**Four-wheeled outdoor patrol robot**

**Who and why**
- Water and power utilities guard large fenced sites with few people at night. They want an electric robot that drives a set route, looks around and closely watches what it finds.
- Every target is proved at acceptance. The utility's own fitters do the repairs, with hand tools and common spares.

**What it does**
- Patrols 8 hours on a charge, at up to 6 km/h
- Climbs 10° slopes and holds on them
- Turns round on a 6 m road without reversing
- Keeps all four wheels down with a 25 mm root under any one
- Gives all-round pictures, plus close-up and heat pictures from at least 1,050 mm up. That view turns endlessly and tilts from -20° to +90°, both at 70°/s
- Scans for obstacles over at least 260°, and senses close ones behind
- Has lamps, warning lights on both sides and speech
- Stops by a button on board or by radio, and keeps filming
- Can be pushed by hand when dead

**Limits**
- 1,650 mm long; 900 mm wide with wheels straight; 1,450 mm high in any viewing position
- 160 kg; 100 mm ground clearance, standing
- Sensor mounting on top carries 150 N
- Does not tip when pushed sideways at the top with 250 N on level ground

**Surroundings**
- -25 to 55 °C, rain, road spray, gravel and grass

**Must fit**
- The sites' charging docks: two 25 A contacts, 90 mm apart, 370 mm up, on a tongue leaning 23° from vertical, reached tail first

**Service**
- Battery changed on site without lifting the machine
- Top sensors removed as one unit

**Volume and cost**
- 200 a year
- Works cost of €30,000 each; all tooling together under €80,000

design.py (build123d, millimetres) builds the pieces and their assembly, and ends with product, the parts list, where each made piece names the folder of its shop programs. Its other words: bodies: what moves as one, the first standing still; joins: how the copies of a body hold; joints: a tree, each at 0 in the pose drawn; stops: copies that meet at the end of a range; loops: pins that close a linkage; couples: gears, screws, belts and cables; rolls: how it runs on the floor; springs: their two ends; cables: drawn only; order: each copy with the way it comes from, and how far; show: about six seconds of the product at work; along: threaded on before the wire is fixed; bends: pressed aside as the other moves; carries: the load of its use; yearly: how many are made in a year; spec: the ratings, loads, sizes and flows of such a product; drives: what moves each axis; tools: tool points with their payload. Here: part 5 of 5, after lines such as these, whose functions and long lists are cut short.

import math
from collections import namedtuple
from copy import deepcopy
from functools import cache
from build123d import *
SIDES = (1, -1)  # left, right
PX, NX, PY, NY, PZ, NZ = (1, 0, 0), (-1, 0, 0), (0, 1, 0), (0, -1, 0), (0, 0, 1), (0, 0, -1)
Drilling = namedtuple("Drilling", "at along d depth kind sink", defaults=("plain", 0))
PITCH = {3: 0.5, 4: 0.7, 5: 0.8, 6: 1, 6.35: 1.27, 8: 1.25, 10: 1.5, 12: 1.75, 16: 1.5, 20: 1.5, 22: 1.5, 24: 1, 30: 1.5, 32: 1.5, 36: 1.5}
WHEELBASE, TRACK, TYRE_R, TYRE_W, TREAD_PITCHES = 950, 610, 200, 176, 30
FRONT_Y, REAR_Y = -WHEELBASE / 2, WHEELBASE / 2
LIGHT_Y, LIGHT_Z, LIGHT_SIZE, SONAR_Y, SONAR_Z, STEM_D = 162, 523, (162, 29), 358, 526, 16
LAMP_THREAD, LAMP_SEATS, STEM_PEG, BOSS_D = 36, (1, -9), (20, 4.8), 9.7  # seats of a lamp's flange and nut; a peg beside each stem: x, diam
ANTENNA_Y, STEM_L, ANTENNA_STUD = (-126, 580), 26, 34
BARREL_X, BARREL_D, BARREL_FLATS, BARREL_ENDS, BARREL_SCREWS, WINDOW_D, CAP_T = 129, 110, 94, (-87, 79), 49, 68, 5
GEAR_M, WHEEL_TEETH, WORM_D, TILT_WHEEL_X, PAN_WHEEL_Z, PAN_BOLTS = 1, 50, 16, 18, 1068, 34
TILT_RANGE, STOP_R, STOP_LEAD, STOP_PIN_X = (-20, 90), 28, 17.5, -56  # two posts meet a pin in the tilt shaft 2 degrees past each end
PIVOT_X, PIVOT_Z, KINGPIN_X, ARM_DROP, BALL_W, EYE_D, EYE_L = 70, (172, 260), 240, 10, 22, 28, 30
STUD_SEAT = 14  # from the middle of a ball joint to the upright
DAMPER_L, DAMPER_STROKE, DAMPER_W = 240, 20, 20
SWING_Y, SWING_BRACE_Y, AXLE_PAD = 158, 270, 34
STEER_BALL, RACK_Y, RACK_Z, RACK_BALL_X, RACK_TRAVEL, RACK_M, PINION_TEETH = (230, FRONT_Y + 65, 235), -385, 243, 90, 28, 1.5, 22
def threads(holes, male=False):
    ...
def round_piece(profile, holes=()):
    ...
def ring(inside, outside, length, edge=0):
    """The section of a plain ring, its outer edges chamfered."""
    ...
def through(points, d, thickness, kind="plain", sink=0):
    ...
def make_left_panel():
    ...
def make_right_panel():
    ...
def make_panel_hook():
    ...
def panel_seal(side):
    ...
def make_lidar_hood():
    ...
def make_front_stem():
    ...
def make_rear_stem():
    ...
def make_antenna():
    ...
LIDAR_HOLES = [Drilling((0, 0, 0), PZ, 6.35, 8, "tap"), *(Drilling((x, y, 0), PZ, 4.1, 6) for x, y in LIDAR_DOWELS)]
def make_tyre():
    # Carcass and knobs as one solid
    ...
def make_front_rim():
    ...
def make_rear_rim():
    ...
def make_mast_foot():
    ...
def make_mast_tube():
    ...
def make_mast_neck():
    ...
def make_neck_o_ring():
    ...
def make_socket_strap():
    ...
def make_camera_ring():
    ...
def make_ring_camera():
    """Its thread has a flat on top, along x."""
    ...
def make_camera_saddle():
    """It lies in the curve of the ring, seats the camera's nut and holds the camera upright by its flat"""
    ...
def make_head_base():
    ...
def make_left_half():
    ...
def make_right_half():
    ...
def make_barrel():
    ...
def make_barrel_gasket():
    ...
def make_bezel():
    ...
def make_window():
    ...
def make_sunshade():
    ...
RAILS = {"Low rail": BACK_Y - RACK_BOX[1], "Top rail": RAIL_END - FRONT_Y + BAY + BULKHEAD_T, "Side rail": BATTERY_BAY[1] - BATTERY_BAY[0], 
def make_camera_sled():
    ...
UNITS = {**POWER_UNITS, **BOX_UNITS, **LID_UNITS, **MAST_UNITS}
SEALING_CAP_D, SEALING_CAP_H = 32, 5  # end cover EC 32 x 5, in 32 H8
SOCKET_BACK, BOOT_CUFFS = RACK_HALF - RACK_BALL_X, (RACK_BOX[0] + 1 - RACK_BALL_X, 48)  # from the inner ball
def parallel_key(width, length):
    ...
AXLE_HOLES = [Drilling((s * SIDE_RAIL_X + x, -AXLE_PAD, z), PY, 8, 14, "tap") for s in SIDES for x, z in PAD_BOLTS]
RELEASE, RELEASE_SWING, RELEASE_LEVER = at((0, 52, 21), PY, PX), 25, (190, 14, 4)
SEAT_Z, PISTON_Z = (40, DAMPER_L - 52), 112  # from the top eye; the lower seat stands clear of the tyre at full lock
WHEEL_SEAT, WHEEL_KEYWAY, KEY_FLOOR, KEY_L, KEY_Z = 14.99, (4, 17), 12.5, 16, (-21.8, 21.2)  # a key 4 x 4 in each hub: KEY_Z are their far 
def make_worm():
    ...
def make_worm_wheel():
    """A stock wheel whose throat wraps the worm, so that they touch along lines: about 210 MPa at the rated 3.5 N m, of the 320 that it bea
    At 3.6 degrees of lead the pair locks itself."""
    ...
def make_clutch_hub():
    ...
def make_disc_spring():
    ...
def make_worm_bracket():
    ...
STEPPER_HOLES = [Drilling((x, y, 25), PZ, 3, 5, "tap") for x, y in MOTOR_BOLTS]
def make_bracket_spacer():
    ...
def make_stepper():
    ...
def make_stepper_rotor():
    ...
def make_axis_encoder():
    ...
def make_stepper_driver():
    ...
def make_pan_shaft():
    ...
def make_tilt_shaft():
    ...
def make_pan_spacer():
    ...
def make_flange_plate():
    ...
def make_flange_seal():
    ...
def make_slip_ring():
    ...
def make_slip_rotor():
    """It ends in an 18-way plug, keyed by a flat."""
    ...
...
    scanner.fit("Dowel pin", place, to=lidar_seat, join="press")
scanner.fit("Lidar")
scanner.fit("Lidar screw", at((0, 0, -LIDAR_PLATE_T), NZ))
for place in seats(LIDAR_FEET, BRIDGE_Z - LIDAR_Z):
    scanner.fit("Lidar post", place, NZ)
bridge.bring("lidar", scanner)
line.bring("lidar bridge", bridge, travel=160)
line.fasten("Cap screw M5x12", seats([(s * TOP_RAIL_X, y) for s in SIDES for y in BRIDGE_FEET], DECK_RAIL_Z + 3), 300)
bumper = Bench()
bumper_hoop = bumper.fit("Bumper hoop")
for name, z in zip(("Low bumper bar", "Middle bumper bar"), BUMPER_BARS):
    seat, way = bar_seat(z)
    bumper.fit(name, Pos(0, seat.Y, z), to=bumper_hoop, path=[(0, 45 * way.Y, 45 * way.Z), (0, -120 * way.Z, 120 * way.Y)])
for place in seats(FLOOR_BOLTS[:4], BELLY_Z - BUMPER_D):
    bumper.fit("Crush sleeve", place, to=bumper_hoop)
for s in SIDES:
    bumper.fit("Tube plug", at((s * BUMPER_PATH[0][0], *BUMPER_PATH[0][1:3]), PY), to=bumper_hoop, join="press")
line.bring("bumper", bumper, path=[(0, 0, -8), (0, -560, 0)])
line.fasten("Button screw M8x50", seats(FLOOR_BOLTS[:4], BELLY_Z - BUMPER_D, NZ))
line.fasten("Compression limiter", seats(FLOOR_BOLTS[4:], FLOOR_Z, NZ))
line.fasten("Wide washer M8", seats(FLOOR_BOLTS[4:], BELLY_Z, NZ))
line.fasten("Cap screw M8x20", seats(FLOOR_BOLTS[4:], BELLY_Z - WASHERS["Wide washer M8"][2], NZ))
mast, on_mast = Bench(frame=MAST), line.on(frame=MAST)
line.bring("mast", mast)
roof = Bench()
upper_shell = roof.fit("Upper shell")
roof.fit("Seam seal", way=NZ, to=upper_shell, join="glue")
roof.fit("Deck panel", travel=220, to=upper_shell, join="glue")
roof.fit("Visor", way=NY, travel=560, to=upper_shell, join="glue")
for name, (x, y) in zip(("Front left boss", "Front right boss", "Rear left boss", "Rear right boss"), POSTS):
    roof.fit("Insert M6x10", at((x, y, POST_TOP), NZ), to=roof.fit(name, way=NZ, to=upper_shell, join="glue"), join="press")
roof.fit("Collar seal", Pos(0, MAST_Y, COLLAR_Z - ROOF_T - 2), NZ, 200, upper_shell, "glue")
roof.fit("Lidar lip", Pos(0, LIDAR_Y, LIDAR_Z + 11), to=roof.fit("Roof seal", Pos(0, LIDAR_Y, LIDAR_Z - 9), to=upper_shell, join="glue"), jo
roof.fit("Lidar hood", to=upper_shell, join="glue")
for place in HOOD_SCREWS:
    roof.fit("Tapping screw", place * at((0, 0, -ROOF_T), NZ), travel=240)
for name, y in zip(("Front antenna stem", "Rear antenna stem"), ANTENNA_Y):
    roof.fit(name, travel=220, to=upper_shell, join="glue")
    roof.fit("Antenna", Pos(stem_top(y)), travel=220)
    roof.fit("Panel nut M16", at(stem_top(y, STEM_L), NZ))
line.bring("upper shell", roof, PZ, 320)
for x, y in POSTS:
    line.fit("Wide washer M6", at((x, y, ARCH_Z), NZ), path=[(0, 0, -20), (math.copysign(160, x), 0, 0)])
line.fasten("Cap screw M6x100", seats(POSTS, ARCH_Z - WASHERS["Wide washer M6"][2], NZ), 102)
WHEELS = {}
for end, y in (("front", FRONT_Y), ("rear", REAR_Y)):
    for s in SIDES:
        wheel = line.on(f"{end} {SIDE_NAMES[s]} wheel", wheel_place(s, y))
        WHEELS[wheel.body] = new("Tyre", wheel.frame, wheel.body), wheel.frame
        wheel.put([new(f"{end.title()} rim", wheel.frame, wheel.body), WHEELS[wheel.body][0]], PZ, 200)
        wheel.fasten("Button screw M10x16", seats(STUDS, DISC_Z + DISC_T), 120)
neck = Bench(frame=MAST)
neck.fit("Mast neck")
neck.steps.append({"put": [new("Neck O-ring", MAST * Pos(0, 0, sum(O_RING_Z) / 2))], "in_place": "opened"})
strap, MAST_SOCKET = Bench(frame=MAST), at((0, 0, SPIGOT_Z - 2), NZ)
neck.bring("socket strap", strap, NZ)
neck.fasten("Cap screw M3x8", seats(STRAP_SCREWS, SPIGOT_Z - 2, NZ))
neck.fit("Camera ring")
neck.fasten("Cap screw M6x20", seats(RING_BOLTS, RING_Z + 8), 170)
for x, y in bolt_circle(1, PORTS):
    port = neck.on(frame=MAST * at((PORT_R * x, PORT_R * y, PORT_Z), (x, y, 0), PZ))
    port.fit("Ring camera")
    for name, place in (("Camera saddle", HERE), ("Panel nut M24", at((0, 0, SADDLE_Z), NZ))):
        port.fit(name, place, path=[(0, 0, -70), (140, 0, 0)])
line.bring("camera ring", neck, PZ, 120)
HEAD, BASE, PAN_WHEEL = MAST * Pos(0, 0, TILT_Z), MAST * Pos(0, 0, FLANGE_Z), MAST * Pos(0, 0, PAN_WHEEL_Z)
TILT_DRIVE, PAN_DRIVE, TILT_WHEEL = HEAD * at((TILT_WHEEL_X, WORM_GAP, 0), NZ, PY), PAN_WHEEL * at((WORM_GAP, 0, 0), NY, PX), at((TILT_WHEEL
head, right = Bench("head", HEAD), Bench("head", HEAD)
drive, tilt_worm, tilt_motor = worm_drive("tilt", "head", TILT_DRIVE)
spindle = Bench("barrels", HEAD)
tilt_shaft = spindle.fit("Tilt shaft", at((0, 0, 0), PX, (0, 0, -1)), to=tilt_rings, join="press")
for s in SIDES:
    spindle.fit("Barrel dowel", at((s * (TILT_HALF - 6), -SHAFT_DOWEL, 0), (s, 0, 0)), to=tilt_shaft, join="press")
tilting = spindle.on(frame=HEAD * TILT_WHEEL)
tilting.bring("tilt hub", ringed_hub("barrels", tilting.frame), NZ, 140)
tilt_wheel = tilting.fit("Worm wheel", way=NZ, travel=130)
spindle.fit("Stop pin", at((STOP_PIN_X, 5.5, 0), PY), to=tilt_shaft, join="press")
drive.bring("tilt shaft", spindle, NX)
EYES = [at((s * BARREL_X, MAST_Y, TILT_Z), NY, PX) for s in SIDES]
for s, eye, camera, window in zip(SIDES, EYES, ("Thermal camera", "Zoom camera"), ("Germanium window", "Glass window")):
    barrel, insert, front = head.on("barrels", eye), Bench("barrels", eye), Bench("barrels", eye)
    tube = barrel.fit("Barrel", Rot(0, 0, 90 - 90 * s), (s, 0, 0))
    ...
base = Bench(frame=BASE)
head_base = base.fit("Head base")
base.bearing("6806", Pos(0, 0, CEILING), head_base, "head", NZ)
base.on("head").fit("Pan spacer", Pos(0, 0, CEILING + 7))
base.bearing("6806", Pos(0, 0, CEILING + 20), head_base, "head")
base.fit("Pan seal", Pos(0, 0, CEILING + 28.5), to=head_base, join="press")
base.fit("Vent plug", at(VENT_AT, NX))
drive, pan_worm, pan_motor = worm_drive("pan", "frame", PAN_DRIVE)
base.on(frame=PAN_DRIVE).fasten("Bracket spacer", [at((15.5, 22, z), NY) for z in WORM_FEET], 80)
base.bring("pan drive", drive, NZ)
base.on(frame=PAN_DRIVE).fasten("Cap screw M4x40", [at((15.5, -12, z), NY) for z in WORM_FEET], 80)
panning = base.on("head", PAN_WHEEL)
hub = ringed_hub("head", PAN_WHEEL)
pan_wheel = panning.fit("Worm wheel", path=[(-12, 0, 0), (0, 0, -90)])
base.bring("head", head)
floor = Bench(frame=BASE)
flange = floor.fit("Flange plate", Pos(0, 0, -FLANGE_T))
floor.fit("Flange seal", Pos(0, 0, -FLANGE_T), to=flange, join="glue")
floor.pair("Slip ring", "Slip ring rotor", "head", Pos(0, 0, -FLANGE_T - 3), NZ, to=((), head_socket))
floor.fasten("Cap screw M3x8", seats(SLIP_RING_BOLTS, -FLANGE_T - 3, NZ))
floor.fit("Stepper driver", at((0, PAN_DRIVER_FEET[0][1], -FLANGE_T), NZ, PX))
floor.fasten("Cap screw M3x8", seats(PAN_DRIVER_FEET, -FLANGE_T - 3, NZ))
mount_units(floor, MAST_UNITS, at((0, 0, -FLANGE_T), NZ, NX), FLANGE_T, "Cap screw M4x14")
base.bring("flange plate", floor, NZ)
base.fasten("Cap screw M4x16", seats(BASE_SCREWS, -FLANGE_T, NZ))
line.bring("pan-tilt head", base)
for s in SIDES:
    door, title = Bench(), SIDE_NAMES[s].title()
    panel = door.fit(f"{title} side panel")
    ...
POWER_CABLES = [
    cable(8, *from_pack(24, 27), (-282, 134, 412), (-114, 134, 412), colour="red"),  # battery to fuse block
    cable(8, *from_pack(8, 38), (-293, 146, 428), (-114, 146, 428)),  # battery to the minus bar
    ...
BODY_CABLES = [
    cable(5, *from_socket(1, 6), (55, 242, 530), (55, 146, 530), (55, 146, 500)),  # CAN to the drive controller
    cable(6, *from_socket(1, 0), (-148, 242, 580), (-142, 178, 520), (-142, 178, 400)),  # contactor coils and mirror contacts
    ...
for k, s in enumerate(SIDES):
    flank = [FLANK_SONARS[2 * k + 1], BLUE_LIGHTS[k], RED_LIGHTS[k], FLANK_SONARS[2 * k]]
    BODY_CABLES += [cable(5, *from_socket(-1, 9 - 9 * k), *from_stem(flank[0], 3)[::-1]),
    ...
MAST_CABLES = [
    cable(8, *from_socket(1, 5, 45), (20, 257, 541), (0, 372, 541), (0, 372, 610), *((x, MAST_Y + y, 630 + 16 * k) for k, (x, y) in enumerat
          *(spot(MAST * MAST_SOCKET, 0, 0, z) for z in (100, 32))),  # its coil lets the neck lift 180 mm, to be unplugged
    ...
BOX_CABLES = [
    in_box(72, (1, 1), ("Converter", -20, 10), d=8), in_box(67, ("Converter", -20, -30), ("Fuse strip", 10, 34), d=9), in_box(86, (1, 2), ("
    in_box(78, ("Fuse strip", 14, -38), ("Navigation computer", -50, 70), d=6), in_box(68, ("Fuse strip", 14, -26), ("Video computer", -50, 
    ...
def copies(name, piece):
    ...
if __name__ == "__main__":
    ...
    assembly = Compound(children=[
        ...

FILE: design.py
        *copies("Lidar hood", make_lidar_hood()),  # Lidar hood
        *copies("Tapping screw", make_tapping_screw()),  # Tapping screw
        *copies("Front antenna stem", make_front_stem()),  # Front antenna stem
        *copies("Antenna", make_antenna()),  # Antenna
        *copies("Panel nut M16", nut("Panel nut M16")),  # Panel nut M16
        *copies("Rear antenna stem", make_rear_stem()),  # Rear antenna stem
        *copies("Cap screw M6x100", screw("Cap screw M6x100")),  # Cap screw M6x100
        *copies("Tyre", make_tyre()),  # Tyre
        *copies("Front rim", make_front_rim()),  # Front rim
        *copies("Button screw M10x16", screw("Button screw M10x16")),  # Button screw M10x16
        *copies("Rear rim", make_rear_rim()),  # Rear rim
        *copies("Mast foot", make_mast_foot()),  # Mast foot
        *copies("Mast tube", make_mast_tube()),  # Mast tube
        *copies("Mast neck", make_mast_neck()),  # Mast neck
        *copies("Neck O-ring", make_neck_o_ring()),  # Neck O-ring
        *copies("Socket strap", make_socket_strap()),  # Socket strap
        *copies("Neck screw", screw("Button screw M6x12")),  # Neck screw
        *copies("Camera ring", make_camera_ring()),  # Camera ring
        *copies("Ring camera", make_ring_camera()),  # Ring camera
        *copies("Camera saddle", make_camera_saddle()),  # Camera saddle
        *copies("Panel nut M24", nut("Panel nut M24")),  # Panel nut M24
        *copies("Left head half", make_left_half()),  # Left head half
        *copies("Right head half", make_right_half()),  # Right head half
        *copies("Bearing 6805 outer ring", bearing_ring("Bearing 6805 outer ring")),  # Bearing 6805 outer ring
        *copies("Bearing 6805 inner ring", bearing_ring("Bearing 6805 inner ring")),  # Bearing 6805 inner ring
        *copies("Stepper driver", make_stepper_driver()),  # Stepper driver
        *copies("Cap screw M3x8", screw("Cap screw M3x8")),  # Cap screw M3x8
        *copies("Worm bracket", make_worm_bracket()),  # Worm bracket
        *copies("Worm", make_worm()),  # Worm
        *copies("Bearing 6800 outer ring", bearing_ring("Bearing 6800 outer ring")),  # Bearing 6800 outer ring
        *copies("Bearing 6800 inner ring", bearing_ring("Bearing 6800 inner ring")),  # Bearing 6800 inner ring
        *copies("Stepper motor", make_stepper()),  # Stepper motor
        *copies("Stepper rotor", make_stepper_rotor()),  # Stepper rotor
        *copies("Set screw M3x4", screw("Set screw M3x4")),  # Set screw M3x4
        *copies("Cap screw M4x30", screw("Cap screw M4x30")),  # Cap screw M4x30
        *copies("Worm wheel", make_worm_wheel()),  # Worm wheel
        *copies("Clutch hub", make_clutch_hub()),  # Clutch hub
        *copies("Disc spring", make_disc_spring()),  # Disc spring
        *copies("Stop pin", dowel(26, 6)),  # Stop pin
        *copies("Worm shim", round_piece(ring(16, 21.9, 0.2))),  # Worm shim
        *copies("Button screw M3x10", screw("Button screw M3x10")),  # Button screw M3x10
        *copies("Axis encoder", make_axis_encoder()),  # Axis encoder
        *copies("Encoder ring", round_piece(ring(38, 44, 6))),  # Encoder ring
        *copies("Key 4x4x16", parallel_key(4, KEY_L)),  # Key 4x4x16
        *copies("Shaft nut", nut("Shaft nut")),  # Shaft nut
        *copies("Tilt shaft", make_tilt_shaft()),  # Tilt shaft
        *copies("Barrel dowel", dowel(10, 3)),  # Barrel dowel
        *copies("Dowel pin", dowel(16)),  # Dowel pin
        *copies("Diamond pin", make_diamond_pin()),  # Diamond pin
        *copies("Tilt seal", lip_seal(25, 33)),  # Tilt seal
        *copies("Pan shaft", make_pan_shaft()),  # Pan shaft
        *copies("Pan spacer", make_pan_spacer()),  # Pan spacer
        *copies("Head socket", make_head_socket()),  # Head socket
        *copies("Barrel", make_barrel()),  # Barrel
        *copies("Cap screw M4x14", screw("Cap screw M4x14")),  # Cap screw M4x14
        *copies("Rear cap", make_rear_cap()),  # Rear cap
        *copies("Barrel gasket", make_barrel_gasket()),  # Barrel gasket
        *copies("Camera sled", make_camera_sled()),  # Camera sled
        *copies("Thermal camera", camera_block(30, 40)),  # Thermal camera
        *copies("Button screw M3x12", screw("Button screw M3x12")),  # Button screw M3x12
        *copies("Bezel", make_bezel()),  # Bezel
        *copies("Window heater", round_piece(ring(61, 78, 0.5))),  # Window heater
        *copies("Germanium window", make_window()),  # Germanium window
        *copies("Shade pad", make_shade_pad()),  # Shade pad
        *copies("Sunshade", make_sunshade()),  # Sunshade
        *copies("Zoom camera", camera_block(55, 44)),  # Zoom camera
        *copies("Glass window", make_window()),  # Glass window
        *copies("Head base", make_head_base()),  # Head base
        *copies("Bearing 6806 outer ring", bearing_ring("Bearing 6806 outer ring")),  # Bearing 6806 outer ring
        *copies("Bearing 6806 inner ring", bearing_ring("Bearing 6806 inner ring")),  # Bearing 6806 inner ring
        *copies("Pan seal", lip_seal(35, 42)),  # Pan seal
        *copies("Vent plug", make_vent_plug()),  # Vent plug
        *copies("Bracket spacer", make_bracket_spacer()),  # Bracket spacer
        *copies("Cap screw M4x40", screw("Cap screw M4x40")),  # Cap screw M4x40
        *copies("Flange plate", make_flange_plate()),  # Flange plate
        *copies("Flange seal", make_flange_seal()),  # Flange seal
        *copies("Slip ring", make_slip_ring()),  # Slip ring
        *copies("Slip ring rotor", make_slip_rotor()),  # Slip ring rotor
        *copies("Camera hub", unit(UNITS["Camera hub"][1])),  # Camera hub
        *copies("Cap screw M4x16", screw("Cap screw M4x16")),  # Cap screw M4x16
        *copies("Cap screw M6x16", screw("Cap screw M6x16")),  # Cap screw M6x16

        *copies("Left side panel", make_left_panel()),  # Left side panel
        *copies("Right side panel", make_right_panel()),  # Right side panel
        *copies("Panel hook", make_panel_hook()),  # Panel hook
        *copies("Left panel seal", panel_seal(1)),  # Left panel seal
        *copies("Right panel seal", panel_seal(-1)),  # Right panel seal
        *copies("Security screw", screw("Button screw M4x10")),  # Security screw
    ])


# ================================================================ The product
ORANGE, GREY, GUNMETAL, BLACK = "#dc6e2a paint", "#454648 plastic", "#58595c paint", "#1e1e20 paint"
ALLOY, SHEET, EXTRUSION, CASTING = "aluminium 6061-T6", "aluminium 5052-H32", "aluminium 6063-T6", "aluminium A356"
STEEL, STRONG_STEEL, SHAFT_STEEL, GEAR_STEEL, STAINLESS, BRONZE = "mild steel S235", "structural steel S355", "steel C45", "alloy steel 42CrMo4", "stainless steel 303", "phosphor bronze"
HARD_STAINLESS = "stainless steel 420"


def made(material, finish, *names):
    return {name: {"folder": name.lower().replace(" ", "_"), "material": material, "finish": finish} for name in names}


def bought(text, finish, grams, material=None, holes=(), studs=()):
    tapped = threads(holes) + threads([Drilling(*stud, "tap") for stud in studs], True)
    return {"bought": text, "finish": finish, "grams": grams, **({"material": material} if material else {}), **({"threads": tapped} if tapped else {})}


def standard(name):
    kinds = {"Cap screw": "ISO4762", "Button screw": "ISO7380", "Set screw": "ISO4026", "Countersunk screw": "ISO10642", "Lock nut": "ISO10511", "Thin nut": "ISO4035", "Washer": "ISO7089", "Clinch nut": "CLINCH", "Standoff": "STANDOFF", "Insert": "INSERT"}
    kind, _, size = name.rpartition(" ")
    return {"bought": f"{kinds[kind]} {size}"} if kind in kinds else None


WHEEL = "wheel 16x7-8: tubeless knobby tyre on an 8 x 5.5 rim, 4 x 100"
TRANSAXLE = "transaxle: gearbox 32:1 with differential, locked by a spring through 24 teeth and freed by a coil of 8 W, brushless motor 24 V 800 W 3000 rpm, spring brake 6 N m with latching hand release and its switch, encoder 1024 lines"
STEERING_SERVO = "servo motor 24 V 100 W 3000 rpm with CAN driver, absolute encoder and planetary gearbox 50:1, IP65"
STEPPER, SLIP_RING = "stepper motor NEMA 17 x 34, 24 V 1.5 A, 0.32 N m", "capsule slip ring 22 mm, 18 ways of 2 A, 8 of them paired for two Ethernet links, with a keyed plug on its rotor"
DAMPER, ROD_END, LAMP = "coil-over damper, 240 between 10 mm eyes, stroke 40, with bump stops", "sealed rod end M10 in tempered 42CrMo4, wide ball, 20 degrees", "LED lamp with a 42 mm flange on an M36 x 1.5 barrel, 12 V 5 W, IP67"
BALL_JOINT, AXIAL_JOINT = "sealed ATV suspension ball joint, 22 mm ball, shank M16 x 1.5, stud M12", "axial tie rod ball joint, 18 mm ball, M12 to the rack, stud M10 x 80"
STEM_THREAD = [((0, 0, -16), PZ, STEM_D, 15)]
PIECES = {
    **made("HDPE", GREY, "Lower body"), **made("ASA", GREY, "Chin guard"), **made("ASA", ORANGE, "Upper shell", "Left side panel", "Right side panel"),
    **made("PC", "#0b0b0c plastic", "Visor"), **made("ASA", "#3a3a3c plastic", "Deck panel"), **made("acrylic", "#202022 plastic", "Nose window"),
    **made("PA12", ORANGE, "Lidar hood"), **made("PA12", "#454648 paint", "Nose panel", "Lamp bezel"), **made("PA12", "black plastic", "Panel hook", "Panel block", "Camera saddle", "Lamp saddle"),
    **made("PA12", "black plastic", "Front antenna stem", "Rear antenna stem", "Front left boss", "Front right boss", "Rear left boss", "Rear right boss"),
    **made(ALLOY, "dark grey paint", *RAILS, "Rear strut", "Front bulkhead", "Middle bulkhead", "Rear bulkhead", "Damper hanger", "Pivot lug", "Mast plate", "Floor block", "Body post"),
    **made(SHEET, "dark grey paint", "Battery tray"), **made(SHEET, "aluminium", "Splash plate", "Bay roof", "Socket strap", "Lidar bridge", "Camera sled", "Control box", "Box lid"), **made(SHEET, ORANGE, "Sunshade"),
    **made(SHEET, BLACK, "Window carrier"),
    **made(STEEL, BLACK, "Low bumper bar", "Middle bumper bar", "Crush sleeve", "Pivot eye", "Wishbone leg", "Wishbone block", "Damper ear", "Swing arm", "Swing brace", "Axle plate"),
    **made(STRONG_STEEL, "zinc steel", "Upright", "Stub axle", "Steering arm", "Nut plate"), **made(STRONG_STEEL, BLACK, "Bumper hoop"),
    **made(SHAFT_STEEL, "zinc steel", "Bearing spacer", "Front hub", "Rear hub", "Tie rod"), **made(GEAR_STEEL, "blackened steel", "Pinion", "Rack"), **made(GEAR_STEEL, "steel", "Worm"),  # cut from tempered bar
    **made(STAINLESS, "stainless steel", "Pan shaft", "Pan spacer", "Tilt shaft", "Clutch hub"), **made(HARD_STAINLESS, "stainless steel", "Long sleeve", "Short sleeve"), **made(BRONZE, "bronze", "Rack bush", "Charging contact"),
    **made(ALLOY, "aluminium", "Rack housing", "Worm bracket", "Bracket spacer", "Lidar plate"), **made(ALLOY, GUNMETAL, "Mast foot", "Mast tube", "Mast neck", "Flange plate", "Head base"),
    **made(CASTING, GUNMETAL, "Camera ring", "Left head half", "Right head half"), **made(EXTRUSION, "aluminium", "Barrel", "Heat sink"), **made(ALLOY, "aluminium", "Bezel", "Rear cap"),
    **made("foam", "black rubber", "Lid gasket", "Roof seal", "Camera gasket"),
    **made("rubber EPDM", "black rubber", "Collar seal", "Lidar lip", "Shade pad", "Front baffle", "Rear baffle"), **made("silicone", "#b8501e rubber", "Barrel gasket"), **made("FR4", "green", "Vehicle board"),
    **made("spring steel", "#c9cacc paint", "Coil spring"),
    **{name: standard(name) for name in PLACES if standard(name)},
    **{name: {"bought": "BEARING " + name.split()[1]} for name in PLACES if name.endswith("er ring")},
    **{f"Bearing 6806 {which} ring": bought("ball bearing 6806-2RS, 30 x 42 x 7", "steel", 12, "steel") for which in ("inner", "outer")},
    "Tapping screw": {"bought": "TAPPING 3.9x13"}, "Dowel pin": {"bought": "ISO2338 4x16"}, "Barrel dowel": {"bought": "ISO2338 3x10"}, "Stop pin": {"bought": "ISO2338 6x26"},
    "Button screw M3x12": {**standard("Button screw M3x12"), "finish": "stainless steel"},
    "Security screw": bought("pin-hex security button screw M4 x 10", "stainless steel", 1, "stainless steel", studs=[((0, 0, 0), NZ, 4, 10)]),
    "Lidar screw": bought("socket cap screw 1/4-20 UNC x 5/8", "stainless steel", 6, "stainless steel", studs=[((0, 0, 0), NZ, 6.35, 15.9)]),
    "Neck screw": bought("pin-hex security button screw M6 x 12", "blackened steel", 3, "stainless steel", studs=[((0, 0, 0), NZ, 6, 12)]),
    "Neck O-ring": bought("O-ring 145 x 3", "black rubber", 4, "rubber EPDM"),
    "Worm wheel": bought("throated worm wheel in CuSn12, module 1, 50 teeth, 10 wide, for a right-hand single worm of 16, bored 30", "bronze", 112, "bronze"),
    "Disc spring": bought("disc spring DIN 2093 C 63: 63 x 31 x 1.8, free height 4.15", "blackened steel", 33, "spring steel"),
    "Shaft nut": bought("flat hexagon nut M30 x 1.5, 5 thick, thread lock", "steel", 16, "steel", through([(0, 0)], 30, NUTS["Shaft nut"][2], "tap")),
    "Worm shim": bought("shim ring DIN 988 16 x 22 x 0.2", "steel", 0.3, "steel"), "Key 4x4x16": bought("parallel key DIN 6885 B 4 x 4 x 16", "steel", 2, "steel"),
    "Wide washer M4": bought("penny washer 4.3 x 16 x 1", "stainless steel", 1.5, "stainless steel"), "Wide washer M8": bought("washer ISO 7093 M8", "stainless steel", 6, "stainless steel"),
    "Compression limiter": bought("compression limiter 8.4 x 12 x 4", "stainless steel", 2, "stainless steel"), "Chin clip": bought("bond-on snap standoff 15 mm, for an 8 mm hole in a 4 mm wall", "black plastic", 2, "PA6"),
    "Cable lug": bought("tinned copper cable lug 6 mm2, M8, angled", "zinc steel", 6, "copper"), "Conical washer": bought("conical washer DIN 6796 M8", "stainless steel", 3, "stainless steel"),
    "Wide washer M6": bought("penny washer 6.4 x 40 x 2, black", "blackened steel", 19, "stainless steel"), "Axle washer": bought("hardened washer 13 x 28 x 4", "zinc steel", 15, "steel"),
    "Diamond pin": bought("diamond locating pin 4 x 16", "steel", 1, "steel"), "Tube plug": bought("ribbed plug for tube 25 x 2.5", "black plastic", 3),
    "Key 5x5x18": bought("parallel key DIN 6885 B 5 x 5 x 18", "steel", 4, "steel"), "Key 6x6x32": bought("parallel key DIN 6885 B 6 x 6 x 32", "steel", 9, "steel"),
    **{f"Panel nut M{d}": bought(f"panel nut M{d} x {PITCH[d]}", "chrome", 6, "brass", [Drilling((0, 0, 0), PZ, d, NUTS[f"Panel nut M{d}"][2], "tap")]) for d in (16, 20, 22, 24, LAMP_THREAD)},
    "Tyre": bought(WHEEL, "black rubber", 3600, "rubber"), "Front rim": bought(WHEEL, "#8d8e90 paint", 1500, "steel"), "Rear rim": bought(WHEEL, "#8d8e90 paint", 1450, "aluminium"),
    "Rivet nut": bought("flush rivet nut M5", "stainless steel", 2, "stainless steel", through([(0, 0)], 5, 11, "tap")),
    "Lidar post": bought(f"hexagon standoff M5 x {LIDAR_POST_L}, male and female", "stainless steel", 66, "stainless steel", LIDAR_POST_HOLES, [((0, 0, LIDAR_POST_L), PZ, 5, 7)]),
    "Hub cap": bought("snap-in hub cap 47 mm", "#b9babc plastic", 12, "PP"),
    "Transaxle": bought(TRANSAXLE, "aluminium", 6400, "aluminium", AXLE_HOLES), "Drive motor": bought(TRANSAXLE, "black paint", 3400), "Motor brake": bought(TRANSAXLE, "zinc steel", 800), "Motor encoder": bought(TRANSAXLE, "black plastic", 70),
    "Brake lever": bought(TRANSAXLE, "black paint", 100, "steel"),
    **{f"{side} half shaft": bought(TRANSAXLE, "steel", grams, "steel", studs=[((0, 0, 0.5), PZ, 12, 19.5)]) for side, grams in (("Left", 1550), ("Right", 1000))},
    "Steering servo": bought(STEERING_SERVO, "black paint", 1500), "Servo shaft": bought(STEERING_SERVO, "steel", 100, "steel"),
    "Damper body": bought(DAMPER, "aluminium", 300, "aluminium", studs=[((0, 0, 24), PZ, 32, 36)]), "Damper rod": bought(DAMPER, "chrome", 210, "steel"),
    "Preload nut": bought("spring seat nut M32 x 1.5", "aluminium", 25, "aluminium", [Drilling((0, 0, -8), PZ, 32, 12, "tap")]),
    "Lock ring": bought("spring seat lock nut M32 x 1.5", "aluminium", 12, "aluminium", through([(0, 0)], 32, 5, "tap")),
    "Rod end": bought(ROD_END, "zinc steel", 45, "steel", studs=[((-48, 0, 0), PX, 10, 29)]), "Rod end ball": bought(ROD_END, "chrome", 25, "steel"),
    "Pivot bush": bought("flanged sintered bronze bush 14 x 20 x 14", "bronze", 20, "bronze"),
    "Ball joint": bought(BALL_JOINT, "zinc steel", 125, "steel", studs=[((-52, 0, 0), PX, 16, 32)]), "Ball stud": bought(BALL_JOINT, "steel", 62, "steel", studs=[((0, 0, STUD_SEAT), PZ, 12, 12)]),
    "Axial joint": bought(AXIAL_JOINT, "zinc steel", 80, "steel", studs=[((0, 0, SOCKET_BACK), NZ, 12, 16)]), "Axial stud": bought(AXIAL_JOINT, "zinc steel", 68, "steel", studs=[((0, 0, 80), NZ, 10, 24)]),
    "Sealing cap": bought(f"gearbox end cover EC {SEALING_CAP_D} x {SEALING_CAP_H}, rubber on a steel cup", "black rubber", 7, "rubber NBR"),
    "Rack boot": bought("steering rack bellows 30 to 10 mm, 80 to 140 long", "black rubber", 20, "rubber CR"),
    "Large boot clamp": bought("ear clamp 33 x 7", "stainless steel", 4, "stainless steel"), "Small boot clamp": bought("ear clamp 13 x 7", "stainless steel", 2, "stainless steel"),
    "Stepper motor": bought(STEPPER, "black paint", 180, holes=STEPPER_HOLES), "Stepper rotor": bought(STEPPER, "steel", 65, "steel"),
    "Stepper driver": bought("stepper driver with CAN and encoder input, 24 V 2 A", "black plastic", 30),
    "Axis encoder": bought("absolute magnetic encoder head, 17 bits, 5 V", "black plastic", 4), "Encoder ring": bought("magnetic code ring 38 x 44 x 6", "steel", 15, "stainless steel"),
    "Slip ring": bought(SLIP_RING, "black plastic", 30), "Slip ring rotor": bought(SLIP_RING, "grey plastic", 10),
    "Pan seal": bought("lip seal 35 x 42 x 4", "black rubber", 4, "rubber NBR"), "Tilt seal": bought("lip seal 25 x 33 x 4", "black rubber", 3, "rubber NBR"),
    "Vent plug": bought("membrane vent plug M8", "black plastic", 1, studs=[((0, 0, -7.5), PZ, 8, 7)]),
    "Box vent": bought("membrane vent M20 x 1.5 with its sealing ring, IP67, 120 l/h at 70 mbar", "black plastic", 6, "PA6", studs=[((0, 0, -10), PZ, 20, 10)]),
    "Sink fan": bought("fan 80 x 25 with finger guards, 12 V 4 W, 80 m3/h, IP68", "black plastic", 100), "Hull fan": bought("filter fan 80 x 25 with finger guards, 12 V 8 W, 100 m3/h, IP68", "black plastic", 130),
    "Window heater": bought("self-limiting PTC foil ring 61 x 78, 12 V 4 W, with thermostat and thermal fuse", "#b8501e plastic", 2),
    "Zoom camera": bought("block camera 1080p, 30x zoom, Ethernet, 12 V 5 W", "black paint", 300, holes=CAMERA_HOLES), "Thermal camera": bought("thermal camera 640 x 480, 19 mm lens, Ethernet, 12 V 3 W", "black paint", 260, holes=CAMERA_HOLES),
    "Glass window": bought("coated glass window 68 x 3", "#303236 plastic", 27, "glass"), "Germanium window": bought("germanium window 68 x 3", "#303236 plastic", 58, "glass"),
    "Ring camera": bought("bullet camera 720p, M24 x 1 with a flat, 12 V 1 W", "#141416 plastic", 35, studs=[((0, 0, -15), PZ, 24, 15)]),
    "Visor camera": bought("wide-angle camera 1080p, 12 V 3 W, IP67", "black paint", 140, holes=VISOR_CAMERA_HOLES), "Depth camera": bought("stereo depth camera in a flanged aluminium case, 12 V 3 W, IP67", "black paint", 190),
    "Lidar": bought("lidar scanner, 16 lines, 103 x 72, 12 V 8 W", "#2b2d30 plastic", 830, holes=LIDAR_HOLES),
    "Antenna": bought("satellite survey antenna 138 mm, M16 stud", "white plastic", 330, studs=[((0, 0, -ANTENNA_STUD), PZ, 16, 20)]),
    "Nose sonar": bought("twin ultrasonic sensor on a wedge, M16 stem, 12 V, addressed on RS-485, IP67", GREY, 30, studs=STEM_THREAD),
    "Flank sonar": bought("twin ultrasonic sensor, M16 stem, 12 V, addressed on RS-485, IP67", GREY, 30, studs=STEM_THREAD),
    "Nose lamp": bought(LAMP, "#7c7d80 paint", 60, studs=[((0, 0, -20), PZ, LAMP_THREAD, 18)]), "Lamp lens": bought(LAMP, "#55575a plastic", 4),
    **{f"{colour.title()} light": bought(f"{colour} LED warning light, M16 stem, 12 V 3 W, IP67", f"{shade} plastic", 40, studs=STEM_THREAD) for colour, shade in (("red", "#f01010"), ("blue", "#1414f0"))},
    "Speaker": bought("speaker 82 mm with amplifier, 12 V 10 W, IP67", "black plastic", 190, holes=SPEAKER_HOLES),
    "Stop button": bought("emergency stop button 22 mm, two break contacts", "red plastic", 70, studs=[((0, 0, -16), PZ, 22, 16)]),
    "Key switch": bought("key switch 22 mm, 24 V 10 A", "chrome", 60, studs=[((0, 0, -16), PZ, 22, 16)]),
    "Panel socket": bought("keyed panel socket M20 with its plug, IP67", "black plastic", 40, studs=[((0, 0, -12), PZ, 20, 12)]),
    "Battery": bought("LiFePO4 battery 25.6 V 100 Ah in an IP67 case, with protection board, thermistor, CAN, 150 W self-heating, 125 A breaker and touch-safe plug", "#23406a paint", 22000),
    "Rubber mount": bought("rubber mount 20 x 15, M5 stud and M5 thread", "black rubber", 14, None, [Drilling((0, 0, 15), NZ, 5, 8, "tap")], [((0, 0, 0), NZ, 5, 10)]),
    "Seam seal": bought("edge seal for a 3 mm edge, with a 12 mm crown of soft sponge", "black rubber", 330, "rubber EPDM"),  # its crown is squeezed by a quarter
    **{f"{side} panel seal": bought("self-adhesive hollow seal 10 x 16", "black rubber", 50, "rubber EPDM") for side in ("Left", "Right")},  # squeezed to 14
    "Corner seal": bought("bead of neutral silicone sealant", "grey rubber", 2, "silicone"), "Window tape": bought("double-sided acrylic bonding tape 0.5 mm", "black rubber", 5, "rubber"),
    "Flange seal": bought("self-adhesive sponge seal 3 x 8", "black rubber", 8, "rubber EPDM"), "Head socket": bought("rubber-moulded keyed socket 14 mm, 18 ways", "black rubber", 5, "rubber CR"),
    "Cable grommet": bought("grommet 30 x 40 x 4", "black rubber", 9, "rubber EPDM"),
    **{name: bought(text, finish, grams, holes=unit_holes(UNITS[name][1])) for name, text, finish, grams in (
        ("Drive controller", "brushless motor controller 24 V 90 A peak, CAN, precharge, brake and lock outputs, potted to IP67", "aluminium", 900), ("Charge relay", "sealed relay 50 A, coil 24 V", "black plastic", 120),
        *((name, "sealed contactor 100 A with auxiliary and mirror contacts, coil 12 V", "black plastic", 380) for name in ("Contactor", "Second contactor")),
        ("Fuse holder", "sealed fuse block with minus bar, fuses 80 A, 30 A and two of 15 A", "black plastic", 120), ("Navigation computer", "computer 12 V 35 W, cooled through its base plate, -40 to 85 C", "black paint", 1400),
        ("Video computer", "video computer 12 V 20 W, cooled through its base plate, -40 to 85 C", "black paint", 700), ("Ethernet switch", "Ethernet switch, 8 ports, 12 V 4 W", "blue paint", 300),
        ("Converter", "DC converter 24 V to 12 V 20 A with enable input, cooled through its base plate", "aluminium", 480), ("Safety relay", "two-channel safety relay 12 V for vehicles, three contacts of 6 A, feedback loop", "yellow plastic", 150),
        ("Inertial unit", "inertial measuring unit 12 V", "orange paint", 55), ("Radio router", "mobile data and Wi-Fi router with eSIM, 12 V 6 W, IP67", "grey plastic", 180),
        ("Fuse strip", "electronic fuse block 12 V with minus bar, 16 self-resetting ways of 2 to 7.5 A", "black plastic", 140), ("Motor fuse", "fuse holder with a blade fuse 32 V 2 A", "black plastic", 25),
        ("Stop receiver", "radio emergency stop receiver, two channels with terminals for a wired button in series, 12 V 1 W, IP67", "yellow plastic", 150),
        ("Camera hub", "video encoder for 8 cameras with a 4-port Ethernet switch, 12 V 5 W", "black paint", 90), ("Satellite receiver", "two-antenna RTK receiver 12 V 2 W, IP67", "grey plastic", 160))},
}


def joint(name, kind, on, point, axis, moves=None, **more):
    return {"name": name, "type": kind, "on": on, "moves": moves or name, "at": list(point), "axis": list(axis), **more}


def sprung_range(name, pivot, axis):
    """The angles about a pivot at which a damper reaches the ends of its stroke."""
    top, foot = DAMPERS[name][4:6]
    ends = []
    for far in (-20, 20):
        near = 0
        for _ in range(30):
            angle = (near + far) / 2
            length = (Vector(pivot) + (foot - Vector(pivot)).rotate(Axis((0, 0, 0), axis), angle) - top).length
            near, far = (angle, far) if abs(length - DAMPER_L) < DAMPER_STROKE else (near, angle)
        ends.append(round(near, 2))
    return ends


SWING_PIVOT, RACK_RATE = (0, SWING_Y, TYRE_R), math.pi * RACK_M * PINION_TEETH / 360
STEER_RANGE = round(RACK_TRAVEL / RACK_RATE, 2)
JOINTS = [
    joint("steer", "hinge", "frame", spot(SERVO), PZ, "pinion", range=[-STEER_RANGE, STEER_RANGE]),
    joint("rack", "slide", "frame", (0, RACK_Y, RACK_Z), PX),  # at its stops the inner wheel stands at 30 degrees, the outer at 24
    joint("rear suspension", "hinge", "frame", SWING_PIVOT, PX, "swing frame", range=sprung_range("rear left damper", SWING_PIVOT, PX)),
    joint("pan", "hinge", "frame", spot(PAN_WHEEL), PZ, "head"),
    joint("tilt", "hinge", "head", spot(HEAD), NX, "barrels", range=list(TILT_RANGE)),
    joint("pan worm", "hinge", "frame", spot(PAN_DRIVE), way_of(PAN_DRIVE)),
    joint("tilt worm", "hinge", "head", spot(TILT_DRIVE), way_of(TILT_DRIVE)),
    joint("brake release", "hinge", "swing frame", spot(LEVER), way_of(LEVER), range=[0, RELEASE_SWING], holds_by=["Motor brake-1", "Brake lever-1"]),
]
LOOPS = []
STOPS = [*({"joint": "steer", "at": -s * STEER_RANGE, "between": [f"Axial joint-{k}", bush]} for s, k, bush in zip(SIDES, (1, 2), rack_bushes)),
         *({"joint": "rear suspension", "at": angle, "between": DAMPERS["rear left damper"][1]} for angle in JOINTS[2]["range"]),
         *({"joint": "brake release", "at": angle, "between": ["Brake lever-1", "Motor brake-1"]} for angle in (0, RELEASE_SWING))]

for s in SIDES:
    corner, (low, high) = SIDE_NAMES[s], ((s * PIVOT_X, FRONT_Y, z) for z in PIVOT_Z)
    travel = sprung_range(f"front {corner} damper", high, (0, -s, 0))
    JOINTS += [
        joint(f"{corner} suspension", "hinge", "frame", high, (0, -s, 0), f"{corner} upper arm", range=travel),
        joint(f"{corner} lower arm", "hinge", "frame", low, (0, -s, 0)),
        joint(f"{corner} knuckle", "ball", f"{corner} upper arm", (s * KINGPIN_X, FRONT_Y, PIVOT_Z[1] - ARM_DROP), PZ),
        joint(f"{corner} tie rod", "ball", "rack", (s * RACK_BALL_X, RACK_Y, RACK_Z), PZ),
        joint(f"front {corner} wheel", "hinge", f"{corner} knuckle", (s * TRACK / 2, FRONT_Y, TYRE_R), PX),
        joint(f"rear {corner} wheel", "hinge", "swing frame", (s * TRACK / 2, REAR_Y, TYRE_R), PX),
    ]
    LOOPS += [{"between": [f"{corner} lower arm", f"{corner} knuckle"], "type": "ball", "at": [s * KINGPIN_X, FRONT_Y, PIVOT_Z[0] - ARM_DROP], "axis": PZ},
              {"between": [f"{corner} tie rod", f"{corner} knuckle"], "type": "ball", "at": [s * STEER_BALL[0], *STEER_BALL[1:]], "axis": PZ}]
    STOPS += [{"joint": f"{corner} suspension", "at": angle, "between": DAMPERS[f"front {corner} damper"][1]} for angle in travel]
for name, (place, _, _, carrier, top, foot, pin) in DAMPERS.items():
    JOINTS += [joint(name, "hinge", "frame", top, pin), joint(name + " rod", "slide", name, spot(place, 0, 0, PISTON_Z), way_of(place))]
    LOOPS.append({"between": [name + " rod", carrier], "at": list(foot), "axis": pin})

product = {
    "name": "Four-wheeled outdoor patrol robot",
    "yearly": 200,
    "pieces": PIECES,
    "bodies": BODIES,
    # The metal faces of mast and head, the ring cameras' seats and all threads that open to the weather are set in sealant, which is not drawn
    "joins": JOINS,
    "joints": JOINTS,
    "loops": LOOPS,
    "stops": STOPS,
    "couples": [{"follows": "rack", "drive": "steer", "ratio": RACK_RATE, "between": [rack, pinion]},
                {"follows": "pan worm", "drive": "pan", "ratio": WHEEL_TEETH, "between": [pan_worm, pan_wheel]},
                {"follows": "tilt worm", "drive": "tilt", "ratio": -WHEEL_TEETH, "between": [tilt_worm, tilt_wheel]}],
    "springs": [{"copy": spring, "from": [name, spot(place, 0, 0, SEAT_Z[0])], "to": [name + " rod", spot(place, 0, 0, SEAT_Z[1])]} for name, (place, _, spring, *_) in DAMPERS.items()],
    "bends": BOOTS,
    "rolls": {"along": NY, "wheels": [[name, tyre] for name, (tyre, _) in WHEELS.items()]},
    # Both rear drives are the one motor, through the differential. The worms hold pan and tilt without a brake
    "drives": [*({"joint": f"rear {SIDE_NAMES[s]} wheel", "by": ["Transaxle-1", shaft], "rated": 37, "peak": 90, "speed": 480, "brake": True, "with": f"rear {SIDE_NAMES[-s]} wheel"} for s, shaft in zip(SIDES, half_shafts)),
               {"joint": "steer", "by": servo_pair, "rated": 14, "peak": 30, "speed": 200},
               {"joint": "pan", "by": pan_motor, "rated": 3.5, "peak": 5, "speed": 70}, {"joint": "tilt", "by": tilt_motor, "rated": 3.5, "peak": 5, "speed": 70}],
    "tools": [{"on": "Glass window-1", "at": spot(EYES[1], 0, 0, BARREL_ENDS[1] + 1 + CAP_T), "payload_kg": 0}],
    "carries": [{"on": [flange], "newtons": 150}],
    # Rails. Battery 25.6 V, 100 A, through its own breaker and plug to the fuse block; it reports its charge on CAN, and warms itself before it charges in frost.
    #   Charging rail 25 A, 6 mm2: contacts, charge relay, 30 A fuse. The battery's board closes the relay only when it senses the dock, whose low tongue reaches in under the tail.
    #   Drive rail 25.6 V, 80 A fuse, through two contactors in series, 16 mm2: drive controller (37 A, 88 A peak).
    #   Steering rail, from the second contactor, 15 A fuse, 2.5 mm2: steering servo (11 A peak, its own driver and encoder).
    #   Box rail 25.6 V, 15 A fuse, 2.5 mm2: the converter; the key switch closes its enable input.
    #   12 V rail, 20 A, 4 mm2 from the converter, on 15 of the fuse strip's 16 ways: two computers, switch, router, satellite receiver, stop receiver, lidar, visor camera, depth camera,
    #     speaker, two fans, vehicle board, safety relay, mast.
    #   Head motor rail 25.6 V, 1.6 A, from the box rail through its 2 A fuse and the safety relay's third contact, on cores and slip ring ways of its own: both stepper drivers.
    # Drive motor, brake and encoder: drive controller, three cables through the grommet in the rear wall; the brake's lead, which also feeds the differential's lock, passes an auxiliary contact of each contactor.
    #   With no power, the brake's hand release lets the robot be pushed; its switch, on two more cores of the brake's lead, blocks the drive controller.
    # Stop buttons and radio stop, the nose's button in series with the radio: two channels to the safety relay, which drops both contactors, so opens the brake's lead, and cuts the head motor rail. It resets only if both mirror contacts have closed.
    # Lamps, warning lights and the eight sonars: vehicle board, two looms a side. A flank loom has 12 V, minus, RS-485 and the red and blue outputs; a nose loom 12 V, minus, RS-485 and the lamp output.
    # CAN at 250 kbit/s: a header each for drive, steering, navigation computer and mast; it is terminated on the board and in the tilt driver.
    # Speaker: video computer. Lidar, visor and depth cameras, stop receiver: front sockets, each with signal and supply.
    # Mast: 12 V, the head motor rail, CAN and Ethernet through the neck's socket to the camera hub; from there the ring cameras, the pan driver (motor 1.5 A, encoder) and the slip ring.
    # Slip ring, 14 of 18 ways: 12 V (2), head motor rail (2), CAN (2), and 100 Mbit Ethernet from the hub's switch to the zoom camera (4) and the thermal camera (4), which encode their own video.
    # Head: from its socket the tilt driver (motor 1.5 A, encoder) and, through the tilt shaft, both cameras with their window heaters.
    # Air: the hull fan draws it in through its filter under the keel and keeps the body under slight pressure; it passes the sink fan and leaves round the dampers and swing arms.
    # Battery, contactor and charging leads have one core; every other cable has both poles. Plugs and lugs at the units and ties to the rails are not drawn
    "cables": POWER_CABLES + BODY_CABLES + MAST_CABLES + BOX_CABLES,
    "order": ORDER,
    "show": [{"move": {"roll": 600, "pan": 50}, "seconds": 1.6}, {"move": {"steer": 85, "pan": -70, "tilt": 45}, "seconds": 1.8},
             {"move": {"steer": -85, "tilt": -15, "left suspension": 7}, "seconds": 1.2}, {"move": {"steer": 0, "left suspension": 0, "right suspension": 7, "pan": 0, "tilt": 0}, "seconds": 1.2},
             {"move": {"roll": 300, "right suspension": 0, "rear suspension": 3}, "seconds": 0.6}, {"move": {"roll": 0, "rear suspension": 0}, "seconds": 0.6}],
    "spec": {"grams": 130000, "volts": 25.6, "watts": 288, "run_hours": 8, "hot": {"Window heater-1": 40, "Window heater-2": 40},
             "use": "vehicle, outdoor", "celsius": [-25, 55]},
}
